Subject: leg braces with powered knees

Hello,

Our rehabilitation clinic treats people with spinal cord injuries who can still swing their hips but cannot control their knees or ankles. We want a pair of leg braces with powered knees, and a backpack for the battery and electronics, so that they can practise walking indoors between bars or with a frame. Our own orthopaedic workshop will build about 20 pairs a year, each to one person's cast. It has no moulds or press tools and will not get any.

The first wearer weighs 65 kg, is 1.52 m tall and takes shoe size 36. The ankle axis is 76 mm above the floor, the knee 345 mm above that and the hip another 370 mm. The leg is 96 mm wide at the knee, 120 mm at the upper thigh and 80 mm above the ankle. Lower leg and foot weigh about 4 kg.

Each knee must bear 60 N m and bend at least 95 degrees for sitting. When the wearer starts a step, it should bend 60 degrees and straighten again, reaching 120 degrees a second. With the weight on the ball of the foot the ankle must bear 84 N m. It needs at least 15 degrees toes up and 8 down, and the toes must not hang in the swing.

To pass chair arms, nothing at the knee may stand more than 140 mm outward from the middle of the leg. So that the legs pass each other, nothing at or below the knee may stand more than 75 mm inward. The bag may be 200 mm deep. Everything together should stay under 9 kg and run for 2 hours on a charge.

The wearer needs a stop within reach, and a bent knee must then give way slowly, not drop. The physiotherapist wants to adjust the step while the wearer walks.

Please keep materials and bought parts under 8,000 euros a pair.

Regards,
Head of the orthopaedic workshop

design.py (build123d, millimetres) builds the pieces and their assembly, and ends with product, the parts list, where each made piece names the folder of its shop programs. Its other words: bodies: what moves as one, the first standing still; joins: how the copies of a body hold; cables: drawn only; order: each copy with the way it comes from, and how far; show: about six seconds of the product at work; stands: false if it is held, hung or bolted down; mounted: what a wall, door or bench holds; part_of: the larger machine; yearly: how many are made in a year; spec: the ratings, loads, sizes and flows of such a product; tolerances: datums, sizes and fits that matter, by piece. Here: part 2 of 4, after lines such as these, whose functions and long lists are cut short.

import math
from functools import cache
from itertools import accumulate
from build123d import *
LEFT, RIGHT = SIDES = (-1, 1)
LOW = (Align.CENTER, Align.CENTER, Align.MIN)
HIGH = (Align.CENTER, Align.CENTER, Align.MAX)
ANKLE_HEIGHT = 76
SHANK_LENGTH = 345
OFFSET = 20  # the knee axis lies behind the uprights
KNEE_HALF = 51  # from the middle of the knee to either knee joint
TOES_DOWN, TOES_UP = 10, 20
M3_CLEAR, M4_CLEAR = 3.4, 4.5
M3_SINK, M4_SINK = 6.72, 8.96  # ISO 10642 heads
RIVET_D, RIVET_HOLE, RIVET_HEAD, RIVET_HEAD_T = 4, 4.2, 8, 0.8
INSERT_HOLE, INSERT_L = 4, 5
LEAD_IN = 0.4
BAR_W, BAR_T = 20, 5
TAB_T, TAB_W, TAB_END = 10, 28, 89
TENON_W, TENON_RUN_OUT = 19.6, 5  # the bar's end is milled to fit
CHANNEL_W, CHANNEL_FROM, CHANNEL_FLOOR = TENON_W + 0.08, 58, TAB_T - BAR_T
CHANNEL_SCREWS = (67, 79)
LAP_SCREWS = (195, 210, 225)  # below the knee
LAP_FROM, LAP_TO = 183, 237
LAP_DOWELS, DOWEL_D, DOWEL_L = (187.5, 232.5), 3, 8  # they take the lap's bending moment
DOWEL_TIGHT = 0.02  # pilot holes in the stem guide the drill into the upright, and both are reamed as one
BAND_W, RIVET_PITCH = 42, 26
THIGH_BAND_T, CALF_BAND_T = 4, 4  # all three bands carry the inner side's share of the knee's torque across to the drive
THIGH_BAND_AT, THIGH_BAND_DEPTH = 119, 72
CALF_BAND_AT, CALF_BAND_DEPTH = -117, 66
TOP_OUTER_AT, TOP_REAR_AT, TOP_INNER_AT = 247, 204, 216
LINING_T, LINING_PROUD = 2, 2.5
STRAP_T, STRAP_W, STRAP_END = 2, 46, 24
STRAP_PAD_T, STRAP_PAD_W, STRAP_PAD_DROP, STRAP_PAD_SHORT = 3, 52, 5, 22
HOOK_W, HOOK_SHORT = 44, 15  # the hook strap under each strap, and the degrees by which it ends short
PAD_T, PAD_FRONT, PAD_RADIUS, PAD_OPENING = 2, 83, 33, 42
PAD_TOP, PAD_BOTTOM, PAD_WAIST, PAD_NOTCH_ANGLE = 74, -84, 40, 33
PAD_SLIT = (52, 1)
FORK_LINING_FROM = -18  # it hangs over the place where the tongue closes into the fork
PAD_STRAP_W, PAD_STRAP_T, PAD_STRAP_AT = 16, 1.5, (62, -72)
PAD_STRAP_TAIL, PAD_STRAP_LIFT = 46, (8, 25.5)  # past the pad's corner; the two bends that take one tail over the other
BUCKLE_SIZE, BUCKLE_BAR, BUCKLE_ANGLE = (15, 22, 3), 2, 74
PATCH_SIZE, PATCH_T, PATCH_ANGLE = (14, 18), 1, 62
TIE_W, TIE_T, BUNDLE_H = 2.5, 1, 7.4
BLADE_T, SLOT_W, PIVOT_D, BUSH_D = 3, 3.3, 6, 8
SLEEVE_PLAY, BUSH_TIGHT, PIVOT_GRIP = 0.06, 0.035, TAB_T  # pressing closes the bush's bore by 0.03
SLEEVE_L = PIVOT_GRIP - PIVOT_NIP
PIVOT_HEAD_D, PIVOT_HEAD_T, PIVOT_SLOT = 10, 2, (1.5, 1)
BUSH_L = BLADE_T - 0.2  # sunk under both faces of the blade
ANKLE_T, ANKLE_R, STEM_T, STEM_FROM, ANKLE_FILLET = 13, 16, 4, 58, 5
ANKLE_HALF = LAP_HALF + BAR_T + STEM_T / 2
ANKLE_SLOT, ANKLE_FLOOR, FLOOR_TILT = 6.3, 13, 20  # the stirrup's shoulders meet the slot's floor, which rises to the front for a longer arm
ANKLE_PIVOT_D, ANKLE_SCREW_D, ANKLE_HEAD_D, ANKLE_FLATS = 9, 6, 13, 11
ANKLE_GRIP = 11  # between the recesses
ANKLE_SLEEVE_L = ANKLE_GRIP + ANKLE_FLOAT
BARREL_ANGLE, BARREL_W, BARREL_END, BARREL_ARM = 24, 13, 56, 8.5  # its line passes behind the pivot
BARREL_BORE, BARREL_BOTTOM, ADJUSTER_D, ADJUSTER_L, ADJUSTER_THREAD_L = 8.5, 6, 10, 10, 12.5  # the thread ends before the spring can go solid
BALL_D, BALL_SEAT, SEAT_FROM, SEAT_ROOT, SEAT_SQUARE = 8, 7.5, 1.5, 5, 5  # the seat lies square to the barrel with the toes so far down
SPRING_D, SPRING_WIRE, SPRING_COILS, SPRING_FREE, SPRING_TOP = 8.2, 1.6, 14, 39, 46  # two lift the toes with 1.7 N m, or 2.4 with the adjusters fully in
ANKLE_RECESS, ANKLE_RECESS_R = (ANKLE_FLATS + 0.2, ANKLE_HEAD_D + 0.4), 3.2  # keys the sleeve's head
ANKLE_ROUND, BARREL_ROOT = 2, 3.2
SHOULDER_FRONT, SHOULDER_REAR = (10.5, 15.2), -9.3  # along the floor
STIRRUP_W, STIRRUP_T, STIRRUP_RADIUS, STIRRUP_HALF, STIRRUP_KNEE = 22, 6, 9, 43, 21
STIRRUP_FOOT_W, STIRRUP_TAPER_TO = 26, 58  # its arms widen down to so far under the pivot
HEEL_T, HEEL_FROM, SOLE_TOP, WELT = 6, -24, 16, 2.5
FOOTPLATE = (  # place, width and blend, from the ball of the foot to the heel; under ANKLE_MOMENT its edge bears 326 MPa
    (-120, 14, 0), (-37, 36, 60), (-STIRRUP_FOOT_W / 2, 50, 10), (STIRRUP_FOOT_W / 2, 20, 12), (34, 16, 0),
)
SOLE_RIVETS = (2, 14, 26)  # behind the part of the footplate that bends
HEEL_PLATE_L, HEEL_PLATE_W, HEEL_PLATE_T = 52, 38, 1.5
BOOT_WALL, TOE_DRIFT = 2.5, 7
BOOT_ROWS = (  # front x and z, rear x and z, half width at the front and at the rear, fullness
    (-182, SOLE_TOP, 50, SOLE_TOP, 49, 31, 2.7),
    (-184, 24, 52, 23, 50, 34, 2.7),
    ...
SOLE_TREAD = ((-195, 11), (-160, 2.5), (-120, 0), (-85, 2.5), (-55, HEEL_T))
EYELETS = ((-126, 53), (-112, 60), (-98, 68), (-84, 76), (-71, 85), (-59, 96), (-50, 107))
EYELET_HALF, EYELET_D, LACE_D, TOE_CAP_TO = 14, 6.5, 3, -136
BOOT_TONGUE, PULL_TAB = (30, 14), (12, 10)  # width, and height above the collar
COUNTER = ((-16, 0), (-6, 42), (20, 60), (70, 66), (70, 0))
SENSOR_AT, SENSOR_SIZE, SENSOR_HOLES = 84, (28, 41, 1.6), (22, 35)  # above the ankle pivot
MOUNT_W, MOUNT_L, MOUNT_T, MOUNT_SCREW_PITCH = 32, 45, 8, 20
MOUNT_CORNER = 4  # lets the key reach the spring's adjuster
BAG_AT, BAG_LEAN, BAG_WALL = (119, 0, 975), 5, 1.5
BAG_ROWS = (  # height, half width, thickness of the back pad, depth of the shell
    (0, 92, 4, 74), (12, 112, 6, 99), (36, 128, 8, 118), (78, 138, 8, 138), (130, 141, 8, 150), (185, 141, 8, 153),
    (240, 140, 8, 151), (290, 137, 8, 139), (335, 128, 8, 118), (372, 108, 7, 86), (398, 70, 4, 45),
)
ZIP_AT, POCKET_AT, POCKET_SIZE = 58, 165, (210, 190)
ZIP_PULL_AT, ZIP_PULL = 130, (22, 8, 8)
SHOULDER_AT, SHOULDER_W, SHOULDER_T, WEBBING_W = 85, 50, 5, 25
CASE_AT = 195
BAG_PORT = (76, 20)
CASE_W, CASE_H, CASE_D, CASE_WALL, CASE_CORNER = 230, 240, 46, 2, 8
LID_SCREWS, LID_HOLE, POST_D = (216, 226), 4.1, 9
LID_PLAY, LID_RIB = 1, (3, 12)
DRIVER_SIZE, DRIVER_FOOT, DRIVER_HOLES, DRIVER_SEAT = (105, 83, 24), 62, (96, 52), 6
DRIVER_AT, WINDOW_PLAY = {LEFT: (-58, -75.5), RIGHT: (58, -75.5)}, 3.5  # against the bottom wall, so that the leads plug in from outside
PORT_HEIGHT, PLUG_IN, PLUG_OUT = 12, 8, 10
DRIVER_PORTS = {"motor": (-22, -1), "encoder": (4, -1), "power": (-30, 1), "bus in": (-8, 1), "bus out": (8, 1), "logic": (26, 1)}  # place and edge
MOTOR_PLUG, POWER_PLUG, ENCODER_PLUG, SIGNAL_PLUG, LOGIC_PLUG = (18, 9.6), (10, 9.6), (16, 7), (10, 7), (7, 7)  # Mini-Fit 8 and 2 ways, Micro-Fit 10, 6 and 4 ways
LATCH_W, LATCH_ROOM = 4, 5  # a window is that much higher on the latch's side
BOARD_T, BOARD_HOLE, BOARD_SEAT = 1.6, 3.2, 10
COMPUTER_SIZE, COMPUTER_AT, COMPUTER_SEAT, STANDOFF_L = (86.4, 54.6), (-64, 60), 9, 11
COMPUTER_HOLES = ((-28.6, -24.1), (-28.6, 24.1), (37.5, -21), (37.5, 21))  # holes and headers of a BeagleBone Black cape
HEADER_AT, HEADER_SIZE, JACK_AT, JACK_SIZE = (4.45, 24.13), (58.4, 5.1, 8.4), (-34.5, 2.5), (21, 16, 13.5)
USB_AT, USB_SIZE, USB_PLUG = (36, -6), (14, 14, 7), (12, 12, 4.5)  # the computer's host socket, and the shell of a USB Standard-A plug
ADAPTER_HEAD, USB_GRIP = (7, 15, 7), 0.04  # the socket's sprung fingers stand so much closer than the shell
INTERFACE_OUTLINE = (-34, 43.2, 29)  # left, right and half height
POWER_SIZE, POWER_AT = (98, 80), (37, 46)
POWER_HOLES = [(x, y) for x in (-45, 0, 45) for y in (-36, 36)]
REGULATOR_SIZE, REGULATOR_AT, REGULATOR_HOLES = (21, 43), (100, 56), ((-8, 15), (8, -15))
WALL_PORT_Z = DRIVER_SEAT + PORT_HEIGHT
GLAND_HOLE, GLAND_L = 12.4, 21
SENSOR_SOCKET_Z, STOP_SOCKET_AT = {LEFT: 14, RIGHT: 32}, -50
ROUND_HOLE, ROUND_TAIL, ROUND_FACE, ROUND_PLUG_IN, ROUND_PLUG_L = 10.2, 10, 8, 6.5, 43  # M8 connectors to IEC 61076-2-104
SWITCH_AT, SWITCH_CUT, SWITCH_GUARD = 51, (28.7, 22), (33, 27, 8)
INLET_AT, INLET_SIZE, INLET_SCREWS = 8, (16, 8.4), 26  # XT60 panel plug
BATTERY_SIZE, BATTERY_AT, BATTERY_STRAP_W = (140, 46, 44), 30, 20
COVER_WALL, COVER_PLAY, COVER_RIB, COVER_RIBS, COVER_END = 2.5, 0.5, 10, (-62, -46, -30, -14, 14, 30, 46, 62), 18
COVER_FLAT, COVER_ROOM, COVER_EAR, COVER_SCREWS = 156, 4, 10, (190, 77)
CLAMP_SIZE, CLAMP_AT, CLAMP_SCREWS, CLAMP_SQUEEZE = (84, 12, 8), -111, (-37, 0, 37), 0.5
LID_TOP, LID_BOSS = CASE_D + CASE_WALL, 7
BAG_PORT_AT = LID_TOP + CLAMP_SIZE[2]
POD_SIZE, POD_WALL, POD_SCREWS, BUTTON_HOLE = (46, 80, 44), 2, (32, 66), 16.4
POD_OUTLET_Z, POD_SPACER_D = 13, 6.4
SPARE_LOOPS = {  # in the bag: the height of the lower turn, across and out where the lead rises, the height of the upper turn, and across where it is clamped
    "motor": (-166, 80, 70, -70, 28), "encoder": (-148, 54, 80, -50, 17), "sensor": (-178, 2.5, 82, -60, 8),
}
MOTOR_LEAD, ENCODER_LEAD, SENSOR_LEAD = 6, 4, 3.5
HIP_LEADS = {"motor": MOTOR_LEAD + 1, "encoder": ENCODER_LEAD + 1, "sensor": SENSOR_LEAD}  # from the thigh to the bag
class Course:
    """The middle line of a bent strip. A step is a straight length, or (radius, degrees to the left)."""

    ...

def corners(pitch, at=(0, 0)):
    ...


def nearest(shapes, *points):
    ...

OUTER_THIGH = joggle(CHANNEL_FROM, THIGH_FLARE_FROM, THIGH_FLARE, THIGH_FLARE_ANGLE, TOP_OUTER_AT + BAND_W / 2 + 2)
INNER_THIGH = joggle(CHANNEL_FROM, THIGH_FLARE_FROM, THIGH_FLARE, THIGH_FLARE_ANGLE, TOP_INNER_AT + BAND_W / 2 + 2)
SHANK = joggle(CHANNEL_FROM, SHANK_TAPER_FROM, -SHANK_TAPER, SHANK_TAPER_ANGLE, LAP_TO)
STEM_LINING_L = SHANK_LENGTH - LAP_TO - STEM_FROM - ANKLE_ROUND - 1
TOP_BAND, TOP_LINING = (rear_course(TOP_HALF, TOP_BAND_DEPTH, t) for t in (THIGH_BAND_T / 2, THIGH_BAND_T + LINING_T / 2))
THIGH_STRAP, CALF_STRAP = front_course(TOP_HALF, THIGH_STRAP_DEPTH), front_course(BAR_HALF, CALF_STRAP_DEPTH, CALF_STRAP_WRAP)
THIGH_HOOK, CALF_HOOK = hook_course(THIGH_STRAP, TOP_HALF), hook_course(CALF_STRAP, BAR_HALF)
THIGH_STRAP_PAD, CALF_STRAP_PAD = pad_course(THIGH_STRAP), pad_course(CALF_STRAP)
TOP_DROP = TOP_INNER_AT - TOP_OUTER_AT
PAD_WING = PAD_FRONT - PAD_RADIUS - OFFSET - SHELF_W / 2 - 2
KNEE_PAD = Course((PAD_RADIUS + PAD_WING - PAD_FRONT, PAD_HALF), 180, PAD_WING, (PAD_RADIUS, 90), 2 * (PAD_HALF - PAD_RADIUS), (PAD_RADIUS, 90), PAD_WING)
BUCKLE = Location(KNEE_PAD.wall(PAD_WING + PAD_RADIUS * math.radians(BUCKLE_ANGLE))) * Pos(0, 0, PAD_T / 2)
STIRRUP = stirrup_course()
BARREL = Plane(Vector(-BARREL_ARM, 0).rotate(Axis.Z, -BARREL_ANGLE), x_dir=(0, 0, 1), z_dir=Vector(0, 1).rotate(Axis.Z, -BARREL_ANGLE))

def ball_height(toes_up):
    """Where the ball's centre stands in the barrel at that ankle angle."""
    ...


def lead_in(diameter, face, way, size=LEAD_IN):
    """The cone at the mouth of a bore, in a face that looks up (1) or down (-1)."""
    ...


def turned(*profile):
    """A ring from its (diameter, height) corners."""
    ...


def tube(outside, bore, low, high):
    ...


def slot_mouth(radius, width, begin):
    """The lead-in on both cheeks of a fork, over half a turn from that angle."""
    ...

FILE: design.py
@cache
def make_pivot_sleeve():
    with BuildPart() as sleeve:
        Cylinder(PIVOT_HEAD_D / 2, PIVOT_HEAD_T, align=LOW)
        Cylinder((PIVOT_D - SLEEVE_PLAY) / 2, SLEEVE_L, align=HIGH)
        chamfer([sleeve.edges().group_by(Axis.Z)[k][0] for k in (0, -1)], LEAD_IN - 0.1)
        Hole(2)  # M4
        with Locations((0, 0, PIVOT_HEAD_T)):
            Box(PIVOT_HEAD_D, *PIVOT_SLOT, align=HIGH, mode=Mode.SUBTRACT)
    return sleeve.part


@cache
def make_pivot_bush():
    with BuildPart() as bush:
        Cylinder((BUSH_D + BUSH_TIGHT) / 2, BUSH_L)
        chamfer(bush.edges().filter_by(GeomType.CIRCLE), LEAD_IN - 0.1)
        Hole(PIVOT_D / 2)
    return bush.part


@cache
def make_ankle_sleeve():
    with BuildPart() as sleeve:
        Cylinder(ANKLE_HEAD_D / 2, PIVOT_HEAD_T, align=LOW)
        Cylinder((ANKLE_PIVOT_D - SLEEVE_PLAY) / 2, ANKLE_SLEEVE_L, align=HIGH)
        chamfer([sleeve.edges().group_by(Axis.Z)[k][0] for k in (0, -1)], LEAD_IN - 0.1)
        Box(ANKLE_FLATS, 2 * ANKLE_HEAD_D, 3 * ANKLE_GRIP, mode=Mode.INTERSECT)
        Hole(ANKLE_SCREW_D / 2)  # M6
    return sleeve.part


STEM_TOP = SHANK_LENGTH - LAP_FROM
LAP_HOLES, DOWEL_HOLES = ([SHANK_LENGTH - y for y in row] for row in (LAP_SCREWS, LAP_DOWELS))
MOUNT_HOLES = [SENSOR_AT + way * MOUNT_SCREW_PITCH / 2 for way in (-1, 1)]


def ankle_joint_plan():
    barrel = [BARREL.from_local_coords((0, v, u)) for v, u in ((-BARREL_W / 2, BARREL_END), (BARREL_W / 2, BARREL_END), (BARREL_W / 2, 20), (-BARREL_W / 2, 20))]
    with BuildSketch() as plan:
        Circle(ANKLE_R)
        Rectangle(BAR_W, STEM_TOP, align=(Align.CENTER, Align.MIN))
        Polygon(*barrel, align=None)
        waist = math.sqrt(ANKLE_R**2 - BAR_W**2 / 4)
        fillet(nearest(plan.vertices(), (-BAR_W / 2, waist), (BAR_W / 2, waist), (BAR_W / 2, BARREL_END / 2)), 2 * ANKLE_FILLET)
        fillet(nearest(plan.vertices(), (BAR_W / 2, BARREL_END)), BARREL_ROOT)
        fillet(plan.vertices().group_by(Axis.Y)[-1], ANKLE_FILLET)
    return plan.sketch


def ankle_recess():
    with BuildSketch() as recess:
        RectangleRounded(*ANKLE_RECESS, ANKLE_RECESS_R)
    return recess.sketch


@cache
def make_ankle_joint():
    with BuildPart() as joint:
        extrude(ankle_joint_plan(), ANKLE_T / 2, both=True)
        fillet(joint.faces().filter_by(Plane.XY).edges(), ANKLE_ROUND)
        with BuildSketch(Plane.YZ):  # the stem is thinner than the head
            with Locations(*[(STEM_FROM, way * (ANKLE_T + STEM_T) / 2) for way in (-1, 1)]):
                RectangleRounded(STEM_TOP, ANKLE_T, ANKLE_ROUND, align=(Align.MIN, Align.CENTER))
        extrude(amount=BAR_W, both=True, mode=Mode.SUBTRACT)
        with Locations(Rot(0, 0, FLOOR_TILT) * Pos(0, ANKLE_FLOOR)):
            Box(3 * BAR_W, 3 * ANKLE_R, ANKLE_SLOT, align=(Align.CENTER, Align.MAX, Align.CENTER), mode=Mode.SUBTRACT)
        add(slot_mouth(ANKLE_R, ANKLE_SLOT, 180), mode=Mode.SUBTRACT)
        Hole(ANKLE_PIVOT_D / 2)
        for way in (-1, 1):  # either face may lie toward the boot
            extrude(Plane.XY.offset(way * ANKLE_GRIP / 2) * ankle_recess(), way * ANKLE_T, mode=Mode.SUBTRACT)
            add(lead_in(ANKLE_PIVOT_D, way * ANKLE_GRIP / 2, way), mode=Mode.SUBTRACT)
        point = BARREL_BOTTOM - BARREL_BORE / 2 / math.tan(math.radians(59))
        add(BARREL * turned((0, point), (BARREL_BORE, BARREL_BOTTOM), (BARREL_BORE, BARREL_END - ADJUSTER_THREAD_L), (ADJUSTER_D, BARREL_END - ADJUSTER_THREAD_L),
                            (ADJUSTER_D, BARREL_END + 2), (0, BARREL_END + 2)), mode=Mode.SUBTRACT)  # M10 for the adjuster
        with Locations(*[(0, y) for y in LAP_HOLES]):
            Hole(M4_CLEAR / 2)
        with Locations(*[(0, y) for y in DOWEL_HOLES]):
            Hole((DOWEL_D - DOWEL_TIGHT) / 2)
        with Locations(*[(0, y) for y in MOUNT_HOLES]):
            Hole(1.5)  # M3
    return joint.part


@cache
def make_ankle_spring(toes_up):
    return tube(SPRING_D, SPRING_D - 2 * SPRING_WIRE, 0, spring_length(toes_up))  # the room that its coils take


def spring_length(toes_up):
    return SPRING_TOP - ball_height(toes_up) - math.sqrt(BALL_D**2 - (SPRING_D - 2 * SPRING_WIRE) ** 2) / 2


def stirrup_arm():
    """X forward from the pivot: a shoulder for each end of the ankle's travel, and the ball's seat, which runs right back to the rear one."""
    front = [Vector(x, ANKLE_FLOOR).rotate(Axis.Z, FLOOR_TILT - TOES_UP) for x in SHOULDER_FRONT]
    rear = Vector(SHOULDER_REAR, ANKLE_FLOOR).rotate(Axis.Z, FLOOR_TILT + TOES_DOWN)
    between = math.radians(FLOOR_TILT + TOES_DOWN + BARREL_ANGLE - SEAT_SQUARE)
    seat_to = (ANKLE_FLOOR - BALL_SEAT * math.cos(between)) / math.sin(between)
    seat = [Vector(-x, BALL_SEAT).rotate(Axis.Z, SEAT_SQUARE - BARREL_ANGLE) for x in (SEAT_FROM, seat_to)]
    edge = (STIRRUP_FOOT_W / 2, -ANKLE_HEIGHT), (STIRRUP_FOOT_W / 2, -STIRRUP_TAPER_TO), (STIRRUP_W / 2, -STIRRUP_KNEE), (STIRRUP_W / 2, -ANKLE_R)
    with BuildSketch() as arm:
        Polygon(*edge, (front[1].X, -2), front[1], front[0], *seat, rear, (rear.X, -2), *[(-x, y) for x, y in edge[::-1]], align=None)
        fillet(nearest(arm.vertices(), seat[0]), SEAT_ROOT)
        Circle(ANKLE_PIVOT_D / 2, mode=Mode.SUBTRACT)
    return arm.sketch


def footplate_plan(reach, play=0):
    """The footplate, and the strip that leaves it on both sides so far."""
    with BuildSketch() as plan:
        edge = [(x, width / 2) for x, width, _ in FOOTPLATE]
        Polygon(*[(x, -y) for x, y in edge], *edge[::-1], align=None)
        Rectangle(STIRRUP_FOOT_W, 2 * reach)
        for x, width, blend in FOOTPLATE[-2:0:-1]:
            fillet(nearest(plan.vertices(), (x, width / 2), (x, -width / 2)), blend)
        if play:
            offset(amount=play / 2)
    return plan.sketch


@cache
def make_stirrup():
    with BuildPart() as stirrup:
        extrude(Plane.YZ * STIRRUP.section(STIRRUP_T), STIRRUP_W, both=True)
        extrude(Plane((0, 0, 0), x_dir=(-1, 0, 0), z_dir=(0, 1, 0)) * stirrup_arm(), 2 * ANKLE_HALF, both=True, mode=Mode.INTERSECT)
        extrude(Plane.XY.offset(HEEL_T - ANKLE_HEIGHT) * footplate_plan(STIRRUP.steps[4] / 2), STIRRUP_T)  # let into the sole
        with Locations(*[(x, 0) for x in SOLE_RIVETS]):
            Hole(RIVET_HOLE / 2)
    return stirrup.part


# ---------------------------------------------------------------- uprights, bands, linings and straps

def rivet_heights(*bands):
    return [abs(at) + way * RIVET_PITCH / 2 for at in bands for way in (-1, 1)]


UPRIGHTS = {  # line, rivet holes, tapped holes and dowel holes, measured from the knee
    "outer thigh": (OUTER_THIGH, rivet_heights(THIGH_BAND_AT, TOP_OUTER_AT), (), ()),
    "inner thigh": (INNER_THIGH, rivet_heights(THIGH_BAND_AT, TOP_INNER_AT), (), ()),
    "shank": (SHANK, rivet_heights(CALF_BAND_AT), LAP_SCREWS, LAP_DOWELS),
}


@cache
def make_upright(kind):
    course, rivets, tapped, dowels = UPRIGHTS[kind]
    with BuildPart() as upright:
        extrude(Plane.YZ * course.section(BAR_T), BAR_W / 2, both=True)
        with BuildSketch():
            with Locations((0, CHANNEL_FROM)), GridLocations(TENON_W + 2 * TENON_RUN_OUT, 0, 2, 1):
                SlotCenterToCenter(2 * (TAB_END + 0.5 - CHANNEL_FROM), 2 * TENON_RUN_OUT, rotation=90)
        extrude(amount=BAR_T, mode=Mode.SUBTRACT)
        with Locations(*[(0, y, BAR_T) for y in CHANNEL_SCREWS]):
            CounterSinkHole(M4_CLEAR / 2, M4_SINK / 2, BAR_T, 90)
        with Locations(*[(0, y) for y in rivets]):
            Hole(RIVET_HOLE / 2)
        for y in tapped:
            with Locations((0, y)):
                Hole(2)  # M4
        for y in dowels:
            with Locations((0, y)):
                Hole((DOWEL_D - DOWEL_TIGHT) / 2)
    return upright.part


@cache
def make_upright_lining(course):
    with BuildPart() as lining:
        extrude(Plane.YZ * course.section(LINING_T), BAR_W / 2, both=True)
    return lining.part


@cache
def make_stem_lining():
    with BuildPart() as lining:
        Box(BAR_W, STEM_LINING_L, LINING_T, align=LOW)
    return lining.part


@cache
def make_fork_lining():
    with BuildPart() as lining:
        Box(TAB_W, TAB_END - FORK_LINING_FROM, LINING_T, align=LOW)
    return lining.part


def rivet_holes(course, distance, height=0):
    with BuildSketch(course.wall(distance, height)) as holes:
        with GridLocations(0, RIVET_PITCH, 1, 2):
            Circle(RIVET_HOLE / 2)
    return holes.sketch


@cache
def make_band(course, thickness):
    with BuildPart() as band:
        extrude(course.section(thickness), BAND_W / 2, both=True)
        for distance in (BAR_W / 2, course.length - BAR_W / 2):
            extrude(rivet_holes(course, distance), thickness, both=True, mode=Mode.SUBTRACT)
    return band.part


@cache
def make_band_lining(course):
    with BuildPart() as lining:
        extrude(course.section(LINING_T), BAND_W / 2 + LINING_PROUD, both=True)
    return lining.part


def top_heights(course):
    """The top band dips behind the thigh, and ends lower on the inner side."""
    return (BAR_W - 4, 0), (0.5 * course.length, TOP_REAR_AT - TOP_OUTER_AT), (course.length - BAR_W, TOP_DROP)


@cache
def make_top_band(side):
    with BuildPart() as band:
        extrude(TOP_BAND.section(THIGH_BAND_T), 2 * BAND_W, both=True)
        add(TOP_BAND.slant(top_heights(TOP_BAND), BAND_W), mode=Mode.INTERSECT)
        for distance, height in ((BAR_W / 2, 0), (TOP_BAND.length - BAR_W / 2, TOP_DROP)):
            extrude(rivet_holes(TOP_BAND, distance, height), THIGH_BAND_T, both=True, mode=Mode.SUBTRACT)
        if side == LEFT:
            mirror(about=Plane.XZ, mode=Mode.REPLACE)
    return band.part


@cache
def make_top_lining(side):
    with BuildPart() as lining:
        extrude(TOP_LINING.section(LINING_T), 2 * BAND_W, both=True)
        add(TOP_LINING.slant(top_heights(TOP_LINING), BAND_W + 2 * LINING_PROUD), mode=Mode.INTERSECT)
        if side == LEFT:
            mirror(about=Plane.XZ, mode=Mode.REPLACE)
    return lining.part


def round_end(course, distance, height):
    """What is trimmed from an end of a strap."""
    way = 1 if distance else -1
    with BuildSketch(course.wall(distance - way * STRAP_W / 2, height)) as waste:
        with Locations((way * STRAP_W / 2, 0)):
            Rectangle(STRAP_W - 12, STRAP_W + 6)
        with Locations((-way * 2, 0)):
            Circle(STRAP_W / 2 + 1.5, mode=Mode.SUBTRACT)
    return waste.sketch


THIGH_STRAP_HEIGHTS = (THIGH_STRAP.marks[1], 0), (THIGH_STRAP.marks[-2], TOP_DROP)


@cache
def make_thigh_strap(side):
    with BuildPart() as strap:
        extrude(THIGH_STRAP.section(STRAP_T), 2 * STRAP_W, both=True)
        add(THIGH_STRAP.slant(THIGH_STRAP_HEIGHTS, STRAP_W), mode=Mode.INTERSECT)
        for distance, height in ((0, 0), (THIGH_STRAP.length, TOP_DROP)):
            extrude(round_end(THIGH_STRAP, distance, height), STRAP_T, both=True, mode=Mode.SUBTRACT)
        extrude(rivet_holes(THIGH_STRAP, THIGH_STRAP.length - STRAP_END, TOP_DROP), STRAP_T, both=True, mode=Mode.SUBTRACT)
        if side == LEFT:
            mirror(about=Plane.XZ, mode=Mode.REPLACE)
    return strap.part


@cache
def make_calf_strap():
    with BuildPart() as strap:
        extrude(CALF_STRAP.section(STRAP_T), STRAP_W / 2, both=True)
        for distance in (0, CALF_STRAP.length):
            extrude(round_end(CALF_STRAP, distance, 0), STRAP_T, both=True, mode=Mode.SUBTRACT)
        extrude(rivet_holes(CALF_STRAP, CALF_STRAP.length - STRAP_END), STRAP_T, both=True, mode=Mode.SUBTRACT)
    return strap.part


@cache
def make_thigh_strap_pad(side):
    reach = (THIGH_STRAP.marks[-2] - THIGH_STRAP.marks[1]) / 2
    heights = (THIGH_STRAP_PAD.length / 2 - reach, 0), (THIGH_STRAP_PAD.length / 2 + reach, TOP_DROP)
    with BuildPart() as pad:
        extrude(THIGH_STRAP_PAD.section(STRAP_PAD_T), 2 * STRAP_W, both=True)
        add(THIGH_STRAP_PAD.slant(heights, STRAP_PAD_W), mode=Mode.INTERSECT)
        if side == LEFT:
            mirror(about=Plane.XZ, mode=Mode.REPLACE)
    return pad.part


@cache
def make_calf_strap_pad():
    with BuildPart() as pad:
        extrude(CALF_STRAP_PAD.section(STRAP_PAD_T), STRAP_PAD_W / 2, both=True)
    return pad.part


@cache
def make_thigh_hook_strap(side):
    heights = (BAR_W, 0), (THIGH_HOOK.marks[-2] + THIGH_HOOK.marks[2] - BAR_W, TOP_DROP)
    with BuildPart() as strap:
        extrude(THIGH_HOOK.section(STRAP_T), 2 * STRAP_W, both=True)
        add(THIGH_HOOK.slant(heights, HOOK_W), mode=Mode.INTERSECT)
        extrude(rivet_holes(THIGH_HOOK, BAR_W / 2), STRAP_T, both=True, mode=Mode.SUBTRACT)
        if side == LEFT:
            mirror(about=Plane.XZ, mode=Mode.REPLACE)
    return strap.part


@cache
def make_calf_hook_strap():
    with BuildPart() as strap:
        extrude(CALF_HOOK.section(STRAP_T), HOOK_W / 2, both=True)
        extrude(rivet_holes(CALF_HOOK, BAR_W / 2), STRAP_T, both=True, mode=Mode.SUBTRACT)
    return strap.part


@cache
def make_knee_pad():
    tiers = (PAD_WING + PAD_RADIUS * math.radians(PAD_NOTCH_ANGLE), PAD_BOTTOM, PAD_TOP), (0, PAD_WAIST, PAD_TOP), (0, PAD_BOTTOM, -PAD_WAIST)  # panel and wings
    with BuildPart() as pad:
        for begin, low, high in tiers:
            extrude(Pos(0, 0, low) * KNEE_PAD.section(PAD_T, begin, KNEE_PAD.length - begin), high - low, (0, 0, 1))
        with BuildSketch(KNEE_PAD.wall(KNEE_PAD.length / 2)):
            Circle(PAD_OPENING / 2)
            Rectangle(*PAD_SLIT)  # lets the opening give
        extrude(amount=2 * PAD_T, both=True, mode=Mode.SUBTRACT)
    return pad.part


@cache
def make_pad_strap(tab_width, lining, on_top):
    """Closed round a tab of the knee joint; it runs over the knee pad and through the buckle. It is elastic, and gives 37 in 63 as the knee bends fully."""
    radius, angle = PAD_STRAP_LIFT
    tail = ((radius, -angle), (radius, angle), PAD_STRAP_TAIL - 2 * radius * math.radians(angle)) if on_top else (PAD_STRAP_TAIL,)
    course = Course((-OFFSET, KNEE_HALF + TAB_T + PAD_STRAP_T / 2), 180, PAD_FRONT - PAD_RADIUS - OFFSET, (PAD_RADIUS + (PAD_T + PAD_STRAP_T) / 2, 90), *tail)
    with BuildPart() as strap:
        with BuildSketch():
            with Locations((-OFFSET, KNEE_HALF + (TAB_T - lining) / 2)):
                RectangleRounded(tab_width + 2 * PAD_STRAP_T, TAB_T + lining + 2 * PAD_STRAP_T, PAD_STRAP_T)
                Rectangle(tab_width, TAB_T + lining, mode=Mode.SUBTRACT)
        extrude(amount=PAD_STRAP_W / 2, both=True)
        extrude(course.section(PAD_STRAP_T), PAD_STRAP_W / 2, both=True)
        with BuildSketch(Plane(BUCKLE * Rot(90, 0, 0))):  # its eye round the buckle's middle bar
            with Locations((0, (PAD_STRAP_T + BUCKLE_SIZE[2]) / 2)):
                RectangleRounded(BUCKLE_BAR + 2.6, BUCKLE_SIZE[2] - PAD_STRAP_T + 2.4, 1)
                Rectangle(BUCKLE_BAR + 0.2, BUCKLE_SIZE[2] - PAD_STRAP_T, mode=Mode.SUBTRACT)
        extrude(amount=PAD_STRAP_W / 2 - 0.2, both=True)
    return strap.part


@cache
def make_pad_patch():
    radius = PAD_RADIUS + (PAD_T + PATCH_T) / 2
    start, _ = KNEE_PAD.at(PAD_WING + PAD_RADIUS * math.radians(PATCH_ANGLE), PAD_RADIUS - radius)
    with BuildPart() as patch:
        extrude(Course(start, 180 + PATCH_ANGLE, (radius, math.degrees(PATCH_SIZE[0] / radius))).section(PATCH_T), PATCH_SIZE[1] / 2, both=True)
    return patch.part


@cache
def make_buckle():
    length, width, height = BUCKLE_SIZE
    with BuildPart() as buckle:
        with BuildSketch():
            RectangleRounded(length, width, 2)
            with GridLocations((length - BUCKLE_BAR) / 2, 0, 2, 1):
                Rectangle((length - 3 * BUCKLE_BAR) / 2, PAD_STRAP_W, mode=Mode.SUBTRACT)
        extrude(amount=height)
        Box(length, PAD_STRAP_W, PAD_STRAP_T, align=LOW, mode=Mode.SUBTRACT)  # the strap's way
    return buckle.part


@cache
def make_cable_tie(lining, bundle, top=BAR_T):
    """Drawn closed round an upright and its lining, with a bundle so high on its outer face, or one lead at its rear edge."""
    half = BAR_W / 2
    over = ((7.5, top + bundle - 2.4), (2, top + bundle), (-2, top + bundle), (-7.5, top + bundle - 2.4)) if bundle > 2 * SENSOR_LEAD else ((-4, top + bundle), (-8, top + bundle))
    beside = () if bundle else ((-half - 8.4, top - 0.5), (-half - 8.4, 0.5))
    with BuildPart() as tie:
        with BuildSketch() as held:
            Polygon((-half, -lining), (half, -lining), (half, top), *over * bool(bundle), (-half, top), *beside, align=None)
        with BuildSketch():
            offset(held.sketch, TIE_T)
            with Locations((half + 2.5, BAR_T / 2)):
                Rectangle(4, 4.5)  # head
            add(held.sketch, mode=Mode.SUBTRACT)
        extrude(tie.pending_faces[-1], TIE_W / 2, both=True)
    return tie.part


# ---------------------------------------------------------------- boot

def boot_section(row, grow=0):
    x0, z0, x1, z1, front, rear, fullness = row
    points = []
    for k in range(28):
        c, s = math.cos(k * math.pi / 14), math.sin(k * math.pi / 14)
        t = (1 + math.copysign(abs(c) ** (2 / fullness), c)) / 2
        x = x0 + (x1 - x0) * t
        half = front + (rear - front) * t + grow
        points.append((x, half * math.copysign(abs(round(s, 9)) ** (2 / fullness), s) - TOE_DRIFT * (min(x, 0) / BOOT_ROWS[0][0]) ** 2, z0 + (z1 - z0) * t))
    return Wire([Edge.make_spline(points, periodic=True, parameters=list(range(29)))])


@cache
def boot_last(grow):
    """The right boot's shape, so much larger all round."""
    sections = []
    for k, (x0, z0, x1, z1, *rest) in enumerate(BOOT_ROWS):
        before, after = BOOT_ROWS[max(k - 1, 0)], BOOT_ROWS[min(k + 1, len(BOOT_ROWS) - 1)]
        out = Vector(before[1] - after[1], after[0] - before[0]).normalized() if 0 < k < len(BOOT_ROWS) - 1 else Vector(-1, 0)
        past = (k == len(BOOT_ROWS) - 1) - (k == 0) if grow < 0 else 0
        sections.append(boot_section((x0 + grow * out.X, z0 + grow * out.Y + past, x1 + grow, z1 + past, *rest), grow))
    return Solid.make_loft(sections)


INSTEP_OUT = Vector(-0.6, 0, 0.8)


def on_instep(x, z, y, lift):
    start = Vector(x, y - TOE_DRIFT * (x / BOOT_ROWS[0][0]) ** 2, z) + INSTEP_OUT * 30
    return min((p for p, _ in boot_last(0).find_intersection_points(Axis(start, -INSTEP_OUT))), key=lambda p: (p - start).length) + INSTEP_OUT * lift


def lace(*points):
    path = Edge.make_three_point_arc(*points)
    return Solid.sweep(Face(Wire.make_circle(LACE_D / 2, Plane(path @ 0, z_dir=path % 0))), Wire([path]))


@cache
def make_boot_upper(side):
    with BuildPart() as overlays:
        with BuildSketch(Plane.XZ):
            Polygon((-200, 0), (TOE_CAP_TO + 6, 0), (TOE_CAP_TO - 2, 60), (-200, 60), align=None)  # toe cap
            Polygon((-92, 0), (70, 0), (70, 140), (-70, 140), (-128, 62), (-118, 42), (-98, 32), align=None)  # quarters
        extrude(amount=70, both=True)
        with BuildSketch():
            Polygon((TOE_CAP_TO + 7, -11), (-30, -9), (-30, 8), (TOE_CAP_TO + 7, 4), align=None)  # the tongue shows between the facings
        extrude(amount=150, mode=Mode.SUBTRACT)
        add(boot_last(1), mode=Mode.INTERSECT)
    with BuildPart() as counter:
        with BuildSketch(Plane.XZ):
            Polygon(*COUNTER, align=None)
        extrude(amount=70, both=True)
        add(boot_last(1.8), mode=Mode.INTERSECT)
    with BuildPart() as upper:
        add(boot_last(0))
        add(overlays.part)
        add(counter.part)
        for eyelet in EYELETS:
            with Locations(*[Plane(on_instep(*eyelet, way * EYELET_HALF, 0.3), z_dir=INSTEP_OUT + (0, way * 0.3, 0)) for way in (-1, 1)]):
                Cylinder(EYELET_D / 2, 3)
        for low, high in zip(EYELETS, EYELETS[1:]):
            middle = [(a + b) / 2 for a, b in zip(low, high)]
            for way in (-1, 1):
                add(lace(on_instep(*low, way * EYELET_HALF, -1), on_instep(*middle, 0, 3 + 0.7 * way), on_instep(*high, -way * EYELET_HALF, -1)))
        knot = on_instep(*EYELETS[-1], 0, 0)
        for way in (-1, 1):  # the bow
            add(lace(knot + Vector(1, way * 3, 0), knot + Vector(-16, way * 16, 14), knot + Vector(3, way * 9, -1)))
        add(boot_last(-BOOT_WALL), mode=Mode.SUBTRACT)
        front, collar, rear = BOOT_ROWS[-1][:3]
        for x, (width, height) in ((front, BOOT_TONGUE), (rear - BOOT_WALL, PULL_TAB)):
            with BuildSketch(Plane.YZ.offset(x + 0.3)):
                with Locations((0, collar + height / 2 - 2)):
                    RectangleRounded(width, height + 4, width / 4)
            extrude(amount=BOOT_WALL - 0.6)
        if side == LEFT:
            mirror(about=Plane.XZ, mode=Mode.REPLACE)
    return upper.part


def sole_outline():
    x0, _, x1, _, *rest = BOOT_ROWS[0]
    return Face(boot_section((x0 - WELT, 0, x1 + WELT, 0, *rest), WELT))


def sole_slab(low, high):
    """What lies between these heights of the whole sole."""
    with BuildPart() as slab:
        with BuildSketch(Plane.XZ):
            with BuildLine():
                Spline(*SOLE_TREAD)
                Polyline(SOLE_TREAD[-1], (60, HEEL_T), (60, SOLE_TOP), (SOLE_TREAD[0][0], SOLE_TOP), SOLE_TREAD[0])
            make_face()
            with Locations((0, low)):
                Rectangle(400, high - low, align=(Align.CENTER, Align.MIN), mode=Mode.INTERSECT)
        extrude(amount=70, both=True)
        extrude(sole_outline(), SOLE_TOP + 1, (0, 0, 1), mode=Mode.INTERSECT)
    return slab.part


@cache
def make_boot_sole(side):
    with BuildPart() as sole:
        add(sole_slab(HEEL_T, SOLE_TOP))
        extrude(footplate_plan(2 * STIRRUP_HALF, 1), HEEL_T + STIRRUP_T, mode=Mode.SUBTRACT)  # channel for the stirrup
        extrude(Pos(0, 0, ANKLE_HEIGHT) * (Plane.YZ * STIRRUP.section(STIRRUP_T)), (STIRRUP_FOOT_W + 1) / 2, both=True, mode=Mode.SUBTRACT)
        with Locations(*[(x, 0) for x in SOLE_RIVETS]):
            Hole(RIVET_HOLE / 2)
        if side == LEFT:
            mirror(about=Plane.XZ, mode=Mode.REPLACE)
    return sole.part


@cache
def make_half_sole(side):
    """Glued on under the footplate, so that the floor bears on the plate itself."""
    with BuildPart() as sole:
        add(sole_slab(0, HEEL_T))
        if side == LEFT:
            mirror(about=Plane.XZ, mode=Mode.REPLACE)
    return sole.part

@cache
def make_heel():
    with BuildPart() as heel:
        with BuildSketch():
            add(sole_outline())
            with Locations((HEEL_FROM, 0)):
                Rectangle(100, 100, align=(Align.MIN, Align.CENTER), mode=Mode.INTERSECT)
        extrude(amount=HEEL_T, dir=(0, 0, 1))
    return heel.part


@cache
def make_heel_plate():
    with BuildPart() as plate:
        with BuildSketch():
            SlotOverall(HEEL_PLATE_L, HEEL_PLATE_W)
            with Locations(*[(x - SOLE_RIVETS[1], 0) for x in SOLE_RIVETS]):
                Circle(RIVET_HOLE / 2, mode=Mode.SUBTRACT)
        extrude(amount=HEEL_PLATE_T)
    return plate.part


@cache
def make_heel_pad():
    with BuildPart() as pad:
        with BuildSketch():
            SlotOverall(HEEL_PLATE_L + 2, HEEL_PLATE_W + 4)
        extrude(amount=LINING_T)
    return pad.part


# ---------------------------------------------------------------- inertial sensor

@cache
def make_sensor_mount():
    with BuildPart() as mount:
        with BuildSketch(Plane.XY.offset(-STEM_T)):
            RectangleRounded(MOUNT_W, MOUNT_L, MOUNT_CORNER)
        extrude(amount=STEM_T + MOUNT_T)
        Box(BAR_W + 0.4, MOUNT_L, STEM_T, align=HIGH, mode=Mode.SUBTRACT)  # straddles the stem
        with Locations((0, 0, MOUNT_T)):
            Box(SENSOR_HOLES[0] - 6, MOUNT_L - 6, 2, align=HIGH, mode=Mode.SUBTRACT)  # room for the solder joints
            with GridLocations(0, MOUNT_SCREW_PITCH, 1, 2):
                CounterBoreHole(M3_CLEAR / 2, 3.25, MOUNT_T - 2)
            with Locations(*corners(SENSOR_HOLES)):
                Hole(0.85, MOUNT_T - 1.5)
    return mount.part


@cache
def make_sensor_board():
    with BuildPart() as board:
        with BuildSketch():
            RectangleRounded(*SENSOR_SIZE[:2], 2)
            with Locations(*corners(SENSOR_HOLES)):
                Circle(1.25, mode=Mode.SUBTRACT)
        extrude(amount=SENSOR_SIZE[2])
    return board.part


SENSOR_CHIPS = ((0, -9, 7, 7, 1.2), (-8, 0, 4, 4, 1), (0, 1, 3, 5, 1), (8, 0, 3, 3, 1), (0, -17.5, 8, 5, 3))  # place and size


@cache
def make_sensor_chips():
    with BuildPart() as chips:
        for x, y, *size in SENSOR_CHIPS:
            with Locations((x, y)):
                Box(*size, align=LOW)
        with BuildSketch():  # the tracks between them
            Rectangle(16, 0.6)
            Rectangle(0.6, 17, align=(Align.CENTER, Align.MAX))
        extrude(amount=0.1)
    return chips.part


@cache
def make_sensor_plug():
    with BuildPart() as plug:
        Box(15, 18, 3, align=LOW)  # six ways at 2.54
        with GridLocations(2.54, 0, 5, 1), Locations((0, 0, 3)):
            Box(0.4, 18, 0.6, mode=Mode.SUBTRACT)
    return plug.part


# ---------------------------------------------------------------- backpack

def bag_half(way, grow=0):
    """The shell (1) or the back pad (-1), so much larger. The room inside the shell reaches past its rim."""
    sections = []
    for k, (x, half, pad, shell) in enumerate(BAG_ROWS):
        end = (k == len(BAG_ROWS) - 1) - (k == 0)
        steep = 1.6 if k < 2 or k > len(BAG_ROWS) - 3 else 1
        depth, fullness = (shell, 2.7) if way > 0 else (pad, 4)
        rim = -1 if grow < 0 else 0
        turns = [math.pi * (j / 16 - math.sin(math.pi * j / 4) / 24) for j in range(17)]
        points = [Vector(x + end * grow, (half + steep * grow) * math.copysign(abs(math.cos(t)) ** (2 / fullness), math.cos(t)),
                         rim + way * (depth + steep * grow - rim) * abs(round(math.sin(t), 9)) ** (2 / fullness)) for t in turns]
        sections.append(Wire([Edge.make_spline(points, parameters=list(range(17))), Edge.make_line(points[-1], points[0])]))
    return Solid.make_loft(sections)


SHOULDER = Course((318, -3), -32, 30, (100, -58), 38, (66, -90), 108, (120, -62), 162)  # from the top of the pad over the shoulder
STOP_PORT = (374, -STOP_SOCKET_AT)


@cache
def make_bag_shell():
    with BuildPart() as trim:
        with Locations((200, 0, ZIP_AT)):
            Box(500, 400, 6)  # zip
        with BuildSketch(Plane.XY.offset(ZIP_AT + 38)):  # front pocket
            with Locations((POCKET_AT, 0)):
                RectangleRounded(*POCKET_SIZE, 35)
        extrude(amount=80)
        add(bag_half(1, 2), mode=Mode.INTERSECT)
    with BuildPart() as shell:
        add(bag_half(1))
        add(trim.part)
        with Locations((ZIP_PULL_AT, -BAG_ROWS[4][1] + 3, ZIP_AT)):
            Box(*ZIP_PULL)
        add(bag_half(1, -BAG_WALL), mode=Mode.SUBTRACT)
        with BuildSketch(Plane.YZ):
            with Locations((0, BAG_PORT_AT)):
                SlotOverall(*BAG_PORT)  # the cables leave here
        extrude(amount=BAG_WALL + 1, both=True, mode=Mode.SUBTRACT)
    return shell.part


@cache
def make_bag_back():
    with BuildPart() as back:
        add(bag_half(-1))
        for side in SIDES:
            plane = Plane.XZ.offset(side * SHOULDER_AT)
            extrude(plane * SHOULDER.section(SHOULDER_T, 0, SHOULDER.marks[-2]), SHOULDER_W / 2, both=True)
            extrude(plane * SHOULDER.section(2, SHOULDER.marks[-2] - 5), WEBBING_W / 2, both=True)
        with Locations(*[(CASE_AT - CASE_H / 2 - 1, side * (CASE_W / 2 - 10)) for side in SIDES]):
            Box(2, 16, CASE_D - 6, align=LOW)  # the case stands on two webbing loops
        with BuildSketch(Plane.YZ.offset(CASE_AT - CASE_H / 4)):  # and an elastic belt holds it to the pad
            Rectangle(CASE_W + 3, CASE_D + CASE_WALL + 1.5, align=(Align.CENTER, Align.MIN))
            Rectangle(CASE_W, CASE_D + CASE_WALL, align=(Align.CENTER, Align.MIN), mode=Mode.SUBTRACT)
        extrude(amount=20, both=True)
        with Locations(STOP_PORT):
            Hole(7)
        with Locations(POD_PLACE), Locations(*corners(POD_SCREWS)):
            Cylinder(POD_SPACER_D / 2 + 0.1, 3 * SHOULDER_T, mode=Mode.SUBTRACT)
    return back.part


POD_PLACE = Location(Plane((SHOULDER.at(SHOULDER.marks[4] + POD_SIZE[1] / 2)[0].X, SHOULDER_AT, SHOULDER.at(SHOULDER.marks[4], SHOULDER_T / 2)[0].Y), x_dir=(0, 1, 0), z_dir=(0, 0, -1)))
DRIVER_POSTS = [p for s in SIDES for p in corners(DRIVER_HOLES, DRIVER_AT[s])]
COMPUTER_POSTS = [(COMPUTER_AT[0] + x, COMPUTER_AT[1] + y) for x, y in COMPUTER_HOLES]
BOARD_POSTS = [(at[0] + x, at[1] + y) for at, holes in ((POWER_AT, POWER_HOLES), (REGULATOR_AT, REGULATOR_HOLES)) for x, y in holes]
LID_INSERTS = corners(COVER_SCREWS, (0, BATTERY_AT)) + [(x, CLAMP_AT) for x in CLAMP_SCREWS]
COVER_W = BATTERY_SIZE[1] + 12 + LID_RIB[0] + 2 * (COVER_PLAY + COVER_WALL)


def in_wall(x, edge, height=WALL_PORT_Z):
    """On the outside of the case's top (1) or bottom (-1) wall, facing out."""
    return Location(Plane((x, edge * CASE_H / 2, height), x_dir=(1, 0, 0), z_dir=(0, edge, 0)))


SENSOR_PORT, BUTTON_PORT = {s: in_wall(0, -1, SENSOR_SOCKET_Z[s]) for s in SIDES}, in_wall(STOP_SOCKET_AT, 1)
PORT_PLUG = {"motor": MOTOR_PLUG, "encoder": ENCODER_PLUG, "power": POWER_PLUG, "bus in": SIGNAL_PLUG, "bus out": SIGNAL_PLUG, "logic": LOGIC_PLUG}
SIGNAL_PORTS = [name for name, size in PORT_PLUG.items() if size == SIGNAL_PLUG]


@cache
def make_case():
    with BuildPart() as case:
        with BuildSketch():
            RectangleRounded(CASE_W, CASE_H, CASE_CORNER)
        extrude(amount=CASE_D)
        with BuildSketch(Plane.XY.offset(CASE_WALL)):
            RectangleRounded(CASE_W - 2 * CASE_WALL, CASE_H - 2 * CASE_WALL, CASE_CORNER - CASE_WALL)
        extrude(amount=CASE_D, mode=Mode.SUBTRACT)
        for places, height, hole in ((DRIVER_POSTS, DRIVER_SEAT, INSERT_HOLE), (COMPUTER_POSTS, COMPUTER_SEAT, INSERT_HOLE), (BOARD_POSTS, BOARD_SEAT, INSERT_HOLE), (corners(LID_SCREWS), CASE_D, INSERT_HOLE)):
            with Locations(*[(x, y, height) for x, y in places]):
                Cylinder((POST_D + 2.5 if height == CASE_D else POST_D - 1) / 2, height, align=HIGH)
                Hole(hole / 2, min(height, INSERT_L + 3))
        with Locations(*SENSOR_PORT.values(), BUTTON_PORT):
            Hole(ROUND_HOLE / 2, CASE_WALL)
        for name in ("motor", "encoder"):
            width, height = (size + WINDOW_PLAY for size in PORT_PLUG[name])
            with Locations(*[in_wall(DRIVER_AT[s][0] + DRIVER_PORTS[name][0], -1, WALL_PORT_Z + LATCH_ROOM / 2) for s in SIDES]):
                Box(width, height + LATCH_ROOM, CASE_WALL, align=HIGH, mode=Mode.SUBTRACT)
        with Locations(*corners((CASE_W, COVER_W - COVER_WALL), (0, BATTERY_AT))):
            Box(2 * CASE_WALL, 10, CASE_D, align=LOW)  # the walls are doubled under the feet of the battery's cover
        with BuildSketch(Plane(in_wall(SWITCH_AT, 1))):  # a collar keeps the bag from pressing the rocker
            RectangleRounded(*[size + 2 * CASE_WALL for size in SWITCH_GUARD[:2]], 3)
            RectangleRounded(*SWITCH_GUARD[:2], 1, mode=Mode.SUBTRACT)
        extrude(amount=SWITCH_GUARD[2])
        with Locations(in_wall(SWITCH_AT, 1)):
            Box(*SWITCH_CUT, CASE_WALL, align=HIGH, mode=Mode.SUBTRACT)
        with Locations(in_wall(INLET_AT, 1)):
            Box(INLET_SIZE[0] + 0.4, INLET_SIZE[1] + 0.4, CASE_WALL, align=HIGH, mode=Mode.SUBTRACT)
            with GridLocations(INLET_SCREWS, 0, 2, 1):
                Cylinder(3.5, 10, align=HIGH)
                Hole(INSERT_HOLE / 2, INSERT_L + 3)
        with Locations((0, DRIVER_AT[LEFT][1], CASE_D / 2)), GridLocations(CASE_W - CASE_WALL, 9, 2, 7):
            Box(CASE_WALL, 3, CASE_D / 2, mode=Mode.SUBTRACT)  # vents beside the drivers
    return case.part


@cache
def make_case_lid():
    length, width, _ = BATTERY_SIZE
    with BuildPart() as lid:
        with BuildSketch():
            RectangleRounded(CASE_W, CASE_H, CASE_CORNER)
            with Locations(*corners(LID_SCREWS)):
                Circle(LID_HOLE / 2, mode=Mode.SUBTRACT)
            with Locations((0, BATTERY_AT)), GridLocations(0, width + 3, 1, 2):
                Rectangle(BATTERY_STRAP_W + 2, 3, mode=Mode.SUBTRACT)
            with Locations((0, -CASE_H / 2 + 27)), GridLocations(9, 0, 19, 1):
                SlotOverall(20, 3, rotation=90, mode=Mode.SUBTRACT)  # vents
        extrude(amount=CASE_WALL)
        with BuildSketch(Plane.XY.offset(CASE_WALL)):  # cradle for the battery
            with Locations((0, BATTERY_AT)):
                RectangleRounded(length + 5, width + 5, 3)
                Rectangle(length + 1, width + 1, mode=Mode.SUBTRACT)
                Rectangle(BATTERY_STRAP_W + 6, width + 6, mode=Mode.SUBTRACT)
        extrude(amount=8)
        with Locations((0, BATTERY_AT, CASE_WALL)), GridLocations(0, width + 12, 1, 2):
            Box(CASE_W, *LID_RIB, align=LOW)  # ribs carry the battery to the case's walls
        with BuildSketch():  # lips that place the lid
            with GridLocations(CASE_W - 3 * CASE_WALL - LID_PLAY, 0, 2, 1):
                Rectangle(CASE_WALL, CASE_H - 40)
            with GridLocations(0, CASE_H - 3 * CASE_WALL - LID_PLAY, 1, 2):
                Rectangle(CASE_W - 40, CASE_WALL)
        extrude(amount=-3)
        with Locations(*[(x, y, CASE_WALL) for x, y in LID_INSERTS]):
            Cylinder((POST_D - 1) / 2, LID_BOSS, align=HIGH)
            Hole(INSERT_HOLE / 2, LID_BOSS)
    return lid.part


@cache
def make_battery_cover():
    """A bridge over the battery, clear of it all round: a blow on the bag goes down its long walls into those of the case. The leads leave by an end."""
    height = BATTERY_SIZE[2] + COVER_ROOM + COVER_RIB + COVER_WALL
    with BuildPart() as cover:
        with BuildSketch(Plane.XZ) as side:
            Polygon((-CASE_W / 2, 0), (CASE_W / 2, 0), (CASE_W / 2, COVER_END), (COVER_FLAT / 2, height), (-COVER_FLAT / 2, height), (-CASE_W / 2, COVER_END), align=None)
            fillet(side.vertices().group_by(Axis.Y)[-1], 12)
        extrude(amount=COVER_W / 2, both=True)
        offset(amount=-COVER_WALL, openings=cover.faces().filter_by(Plane.YZ) + cover.faces().sort_by(Axis.Z)[:1], kind=Kind.INTERSECTION)
        with Locations(*[(x, 0, height - COVER_WALL) for x in COVER_RIBS]):
            Box(COVER_WALL, COVER_W, COVER_RIB, align=HIGH)
        with BuildSketch():
            with Locations(*corners(COVER_SCREWS)):
                RectangleRounded(COVER_EAR, COVER_EAR + 2 * COVER_WALL, 2)
                Circle(LID_HOLE / 2, mode=Mode.SUBTRACT)
        extrude(amount=CASE_WALL)
    return cover.part


@cache
def make_lead_clamp():
    """One of two like halves, with its grooves up. Screwed shut, they squeeze the jackets of all six leads to the legs."""
    length, width, height = CLAMP_SIZE
    with BuildPart() as clamp:
        with BuildSketch():
            RectangleRounded(length, width, 2)
            with Locations(*[(x, 0) for x in CLAMP_SCREWS]):
                Circle(LID_HOLE / 2, mode=Mode.SUBTRACT)
        extrude(amount=-height)
        for name, lead in HIP_LEADS.items():
            bore = lead - CLAMP_SQUEEZE
            with Locations(*[Location((s * SPARE_LOOPS[name][-1], width / 2, 0), (90, 0, 0)) for s in SIDES]):
                add(turned((0, 0), (bore + 2, 0), (bore, 1.5), (bore, width - 1.5), (bore + 2, width), (0, width)), mode=Mode.SUBTRACT)
    return clamp.part


def port(name):
    """The mouth of a driver's socket, facing out."""
    x, edge = DRIVER_PORTS[name]
    return Location(Plane((x, edge * DRIVER_SIZE[1] / 2, PORT_HEIGHT), x_dir=(-edge, 0, 0), z_dir=(0, edge, 0)))


@cache
def make_servo_driver():
    length, width, height = DRIVER_SIZE
    with BuildPart() as driver:
        Box(length - 18, width, height, align=LOW)
        fillet(driver.edges().filter_by(Axis.Y).group_by(Axis.Z)[-1], 2)
        Box(length, DRIVER_FOOT, 2, align=LOW)
        with Locations(*corners(DRIVER_HOLES)):
            Hole(M3_CLEAR / 2)
        with Locations((0, 0, height)), GridLocations(7, 0, 10, 1):
            Box(3, width - 30, 3, mode=Mode.SUBTRACT)
        for name, size in PORT_PLUG.items():
            with Locations(port(name)):
                Box(*size, PLUG_IN, align=HIGH, mode=Mode.SUBTRACT)
                with Locations((size[0] / 4, -size[1] / 2)):
                    Box(1.5, 1.6, PLUG_IN, align=HIGH, mode=Mode.SUBTRACT)  # key
                with Locations((0, size[1] / 2 + 2)):
                    Box(LATCH_W + 1, 4, PLUG_IN, align=HIGH, mode=Mode.SUBTRACT)  # room for the latch to ride over its catch
                with Locations((0, size[1] / 2 + 0.65, -4)):
                    Box(LATCH_W + 1, 1.1, 2)  # catch
    return driver.part


@cache
def make_driver_plug(size):
    with BuildPart() as plug:
        Box(size[0] + 1.5, size[1] + 1.5, PLUG_OUT, align=LOW)
        chamfer(plug.edges().group_by(Axis.Z)[-1], 1)
        Box(*size, PLUG_IN - 0.5, align=HIGH)
        with Locations((size[0] / 4, -size[1] / 2)):
            Box(1.3, 1.4, PLUG_IN - 0.5, align=HIGH)  # key
        with BuildSketch(Plane.YZ):
            with Locations((size[1] / 2, 0)):  # the latch: its root, its hook, and the tail that a thumb presses
                Polygon((0, 4), (0, 2), (1.4, 2), (1.4, -5.1), (0.6, -5.1), (0.6, -5.5), (1.5, -7.5), (2.4, -7.5), (2.4, 3.5), (4, 9), (3, 9), (1.5, 4), align=None)
        extrude(amount=LATCH_W / 2, both=True)
    return plug.part


USB_MOUTH = Pos(USB_AT[0] + USB_SIZE[0] / 2, USB_AT[1], BOARD_T + USB_SIZE[2] / 2)


@cache
def make_computer():
    with BuildPart() as computer:
        with BuildSketch():
            RectangleRounded(*COMPUTER_SIZE, 6)
            with Locations(*COMPUTER_HOLES):
                Circle(BOARD_HOLE / 2, mode=Mode.SUBTRACT)
        extrude(amount=BOARD_T)
        with Locations((0, 0, BOARD_T)):
            with Locations(*[(HEADER_AT[0], way * HEADER_AT[1]) for way in (-1, 1)]):
                Box(*HEADER_SIZE, align=LOW)
                with Locations((0, 0, HEADER_SIZE[2])):
                    Box(HEADER_SIZE[0] - 1, HEADER_SIZE[1] - 1, 7, align=HIGH, mode=Mode.SUBTRACT)  # 46 ways at 2.54
            with Locations(JACK_AT):
                Box(*JACK_SIZE, align=LOW)
            for x, y, *size in ((2, 0, 15, 15, 1.4), (19, 2, 9, 14, 1.2), (-14, -10, 7, 7, 1), (-36, -15, 14, 9, 9), (*USB_AT, *USB_SIZE)):  # chips and sockets
                with Locations((x, y)):
                    Box(*size, align=LOW)
        with Locations(USB_MOUTH):
            Box(USB_PLUG[0] + 0.5, USB_PLUG[1] - USB_GRIP, USB_PLUG[2] - USB_GRIP, align=(Align.MAX, Align.CENTER, Align.CENTER), mode=Mode.SUBTRACT)
    return computer.part


@cache
def make_wireless_adapter():
    """The computer's link out of the shut case, by which the gait is set to the wearer."""
    with BuildPart() as adapter:
        Box(*ADAPTER_HEAD, align=(Align.MIN, Align.CENTER, Align.CENTER))
        Box(*USB_PLUG, align=(Align.MAX, Align.CENTER, Align.CENTER))  # tongue and contacts left out
        ends = adapter.edges().group_by(Axis.X)
        chamfer(ends[0] + ends[-1], LEAD_IN)
    return adapter.part


@cache
def make_interface_board():
    left, right, half = INTERFACE_OUTLINE
    with BuildPart() as board:
        with BuildSketch() as outline:
            with Locations(((left + right) / 2, 0)):
                Rectangle(right - left, 2 * half)
            with Locations(JACK_AT):
                Rectangle(JACK_SIZE[0] + 2, JACK_SIZE[1] + 3, mode=Mode.SUBTRACT)  # round the computer's network jack
            fillet(outline.vertices(), 2)
            with Locations(*COMPUTER_HOLES):
                Circle(BOARD_HOLE / 2, mode=Mode.SUBTRACT)
        extrude(amount=BOARD_T)
    return board.part


@cache
def make_power_board():
    with BuildPart() as board:
        with BuildSketch():
            RectangleRounded(*POWER_SIZE, 2)
            with Locations(*POWER_HOLES):
                Circle(BOARD_HOLE / 2, mode=Mode.SUBTRACT)
        extrude(amount=BOARD_T)
    return board.part


@cache
def make_regulator():
    with BuildPart() as regulator:
        Box(*REGULATOR_SIZE, BOARD_T, align=LOW)
        with Locations(*REGULATOR_HOLES):
            Hole(BOARD_HOLE / 2)
        with Locations((0, 0, BOARD_T)):
            with GridLocations(0, 34, 1, 2):
                Box(9, 8, 8, align=LOW)  # terminals
            with Locations((-3, 5)):
                Box(12, 12, 7, align=LOW)  # choke
            with Locations((3, -7)):
                Cylinder(4, 10, align=LOW)
    return regulator.part


@cache
def make_battery():
    with BuildPart() as battery:
        Box(*BATTERY_SIZE, align=LOW)
        fillet(battery.edges().filter_by(Axis.X), 3)
    return battery.part


@cache
def make_battery_strap():
    _, width, height = BATTERY_SIZE
    with BuildPart() as strap:
        with BuildSketch(Plane.YZ):
            with Locations((0, (height - CASE_WALL) / 2)):
                RectangleRounded(width + 3, height + CASE_WALL + 3, 2)
                Rectangle(width, height + CASE_WALL, mode=Mode.SUBTRACT)
        extrude(amount=BATTERY_STRAP_W / 2, both=True)
    return strap.part


@cache
def make_battery_inlet():
    with BuildPart() as inlet:
        with BuildSketch():
            SlotOverall(INLET_SCREWS + 8, INLET_SIZE[1] + 5)
            with GridLocations(INLET_SCREWS, 0, 2, 1):
                Circle(M3_CLEAR / 2, mode=Mode.SUBTRACT)
        extrude(amount=2)
        Box(*INLET_SIZE, 12, align=HIGH)
        with Locations((0, 0, 2)):
            Box(INLET_SIZE[0] - 2, INLET_SIZE[1] - 2, PLUG_IN, align=HIGH, mode=Mode.SUBTRACT)
    return inlet.part


@cache
def make_battery_plug():
    with BuildPart() as plug:
        Box(*INLET_SIZE, PLUG_OUT, align=LOW)
        chamfer(plug.edges().filter_by(Axis.Z).group_by(Axis.X)[0], 1)
        Box(INLET_SIZE[0] - 1.96, INLET_SIZE[1] - 1.96, PLUG_IN - 0.5, align=HIGH)
    return plug.part


@cache
def make_main_switch():
    with BuildPart() as switch:
        Box(31, 25, 2.2, align=LOW)
        Box(28.2, 21.7, 17, align=HIGH)
        with BuildSketch(Plane.XZ):
            Polygon((-12.5, 2), (12.5, 2), (12.5, 6), (0, 2.8), (-12.5, 2.8), align=None)  # rocker
        extrude(amount=10, both=True)
        with BuildSketch(Plane.XZ):
            Polygon((14, -CASE_WALL + 0.4), (14.8, -3.4), (14, -11), align=None)  # snap wedges
            mirror(about=Plane.YZ)
        extrude(amount=4.8, both=True)
        with Locations((0, 0, -17), (10, 0, -17)):
            Box(0.8, 6.3, 9, align=HIGH)
    return switch.part


@cache
def make_cable_gland():
    with BuildPart() as gland:
        add(turned((0, -7), (10.6, -7), (12, -6.3), (12, 0), (14.4, 0), (14.4, 16), (10, GLAND_L), (0, GLAND_L)))
        for low, height in ((0, 5), (6, 7.5)):
            with BuildSketch(Plane.XY.offset(low)):
                RegularPolygon(7.5, 6, major_radius=False)
            extrude(amount=height)
        Hole(3.6)
    return gland.part


@cache
def make_gland_nut():
    with BuildPart() as nut:
        with BuildSketch():
            RegularPolygon(9, 6, major_radius=False)
            Circle(6, mode=Mode.SUBTRACT)
        extrude(amount=5)
    return nut.part


@cache
def make_round_socket():
    """Its flange lies inside the wall, and its nut outside."""
    floor = ROUND_FACE - ROUND_PLUG_IN - 0.5
    return turned((0, -ROUND_TAIL), (5, -ROUND_TAIL), (5, -7), (10, -7), (10, -2), (13, -2), (13, 0), (10, 0), (10, ROUND_FACE - LEAD_IN), (10 - 2 * LEAD_IN, ROUND_FACE),
                  (8, ROUND_FACE), (8, floor), (5.4, floor), (5.4, ROUND_FACE - 0.5), (0, ROUND_FACE - 0.5))  # contacts and keyway left out


@cache
def make_round_socket_nut():
    with BuildPart() as nut:
        with BuildSketch():
            RegularPolygon(6, 6, major_radius=False)
            Circle(5, mode=Mode.SUBTRACT)
        extrude(amount=2.5)
    return nut.part


@cache
def make_round_plug():
    end = ROUND_PLUG_L - ROUND_PLUG_IN
    return turned((0, 0.5), (5.6, 0.5), (5.6, -ROUND_PLUG_IN), (8 - 2 * LEAD_IN, -ROUND_PLUG_IN), (8, LEAD_IN - ROUND_PLUG_IN), (8, 0), (10, 0), (10, 4.5),
                  (12.5, 4.5), (12.5, end - 10), (11, end - 10), (11, end), (0, end))
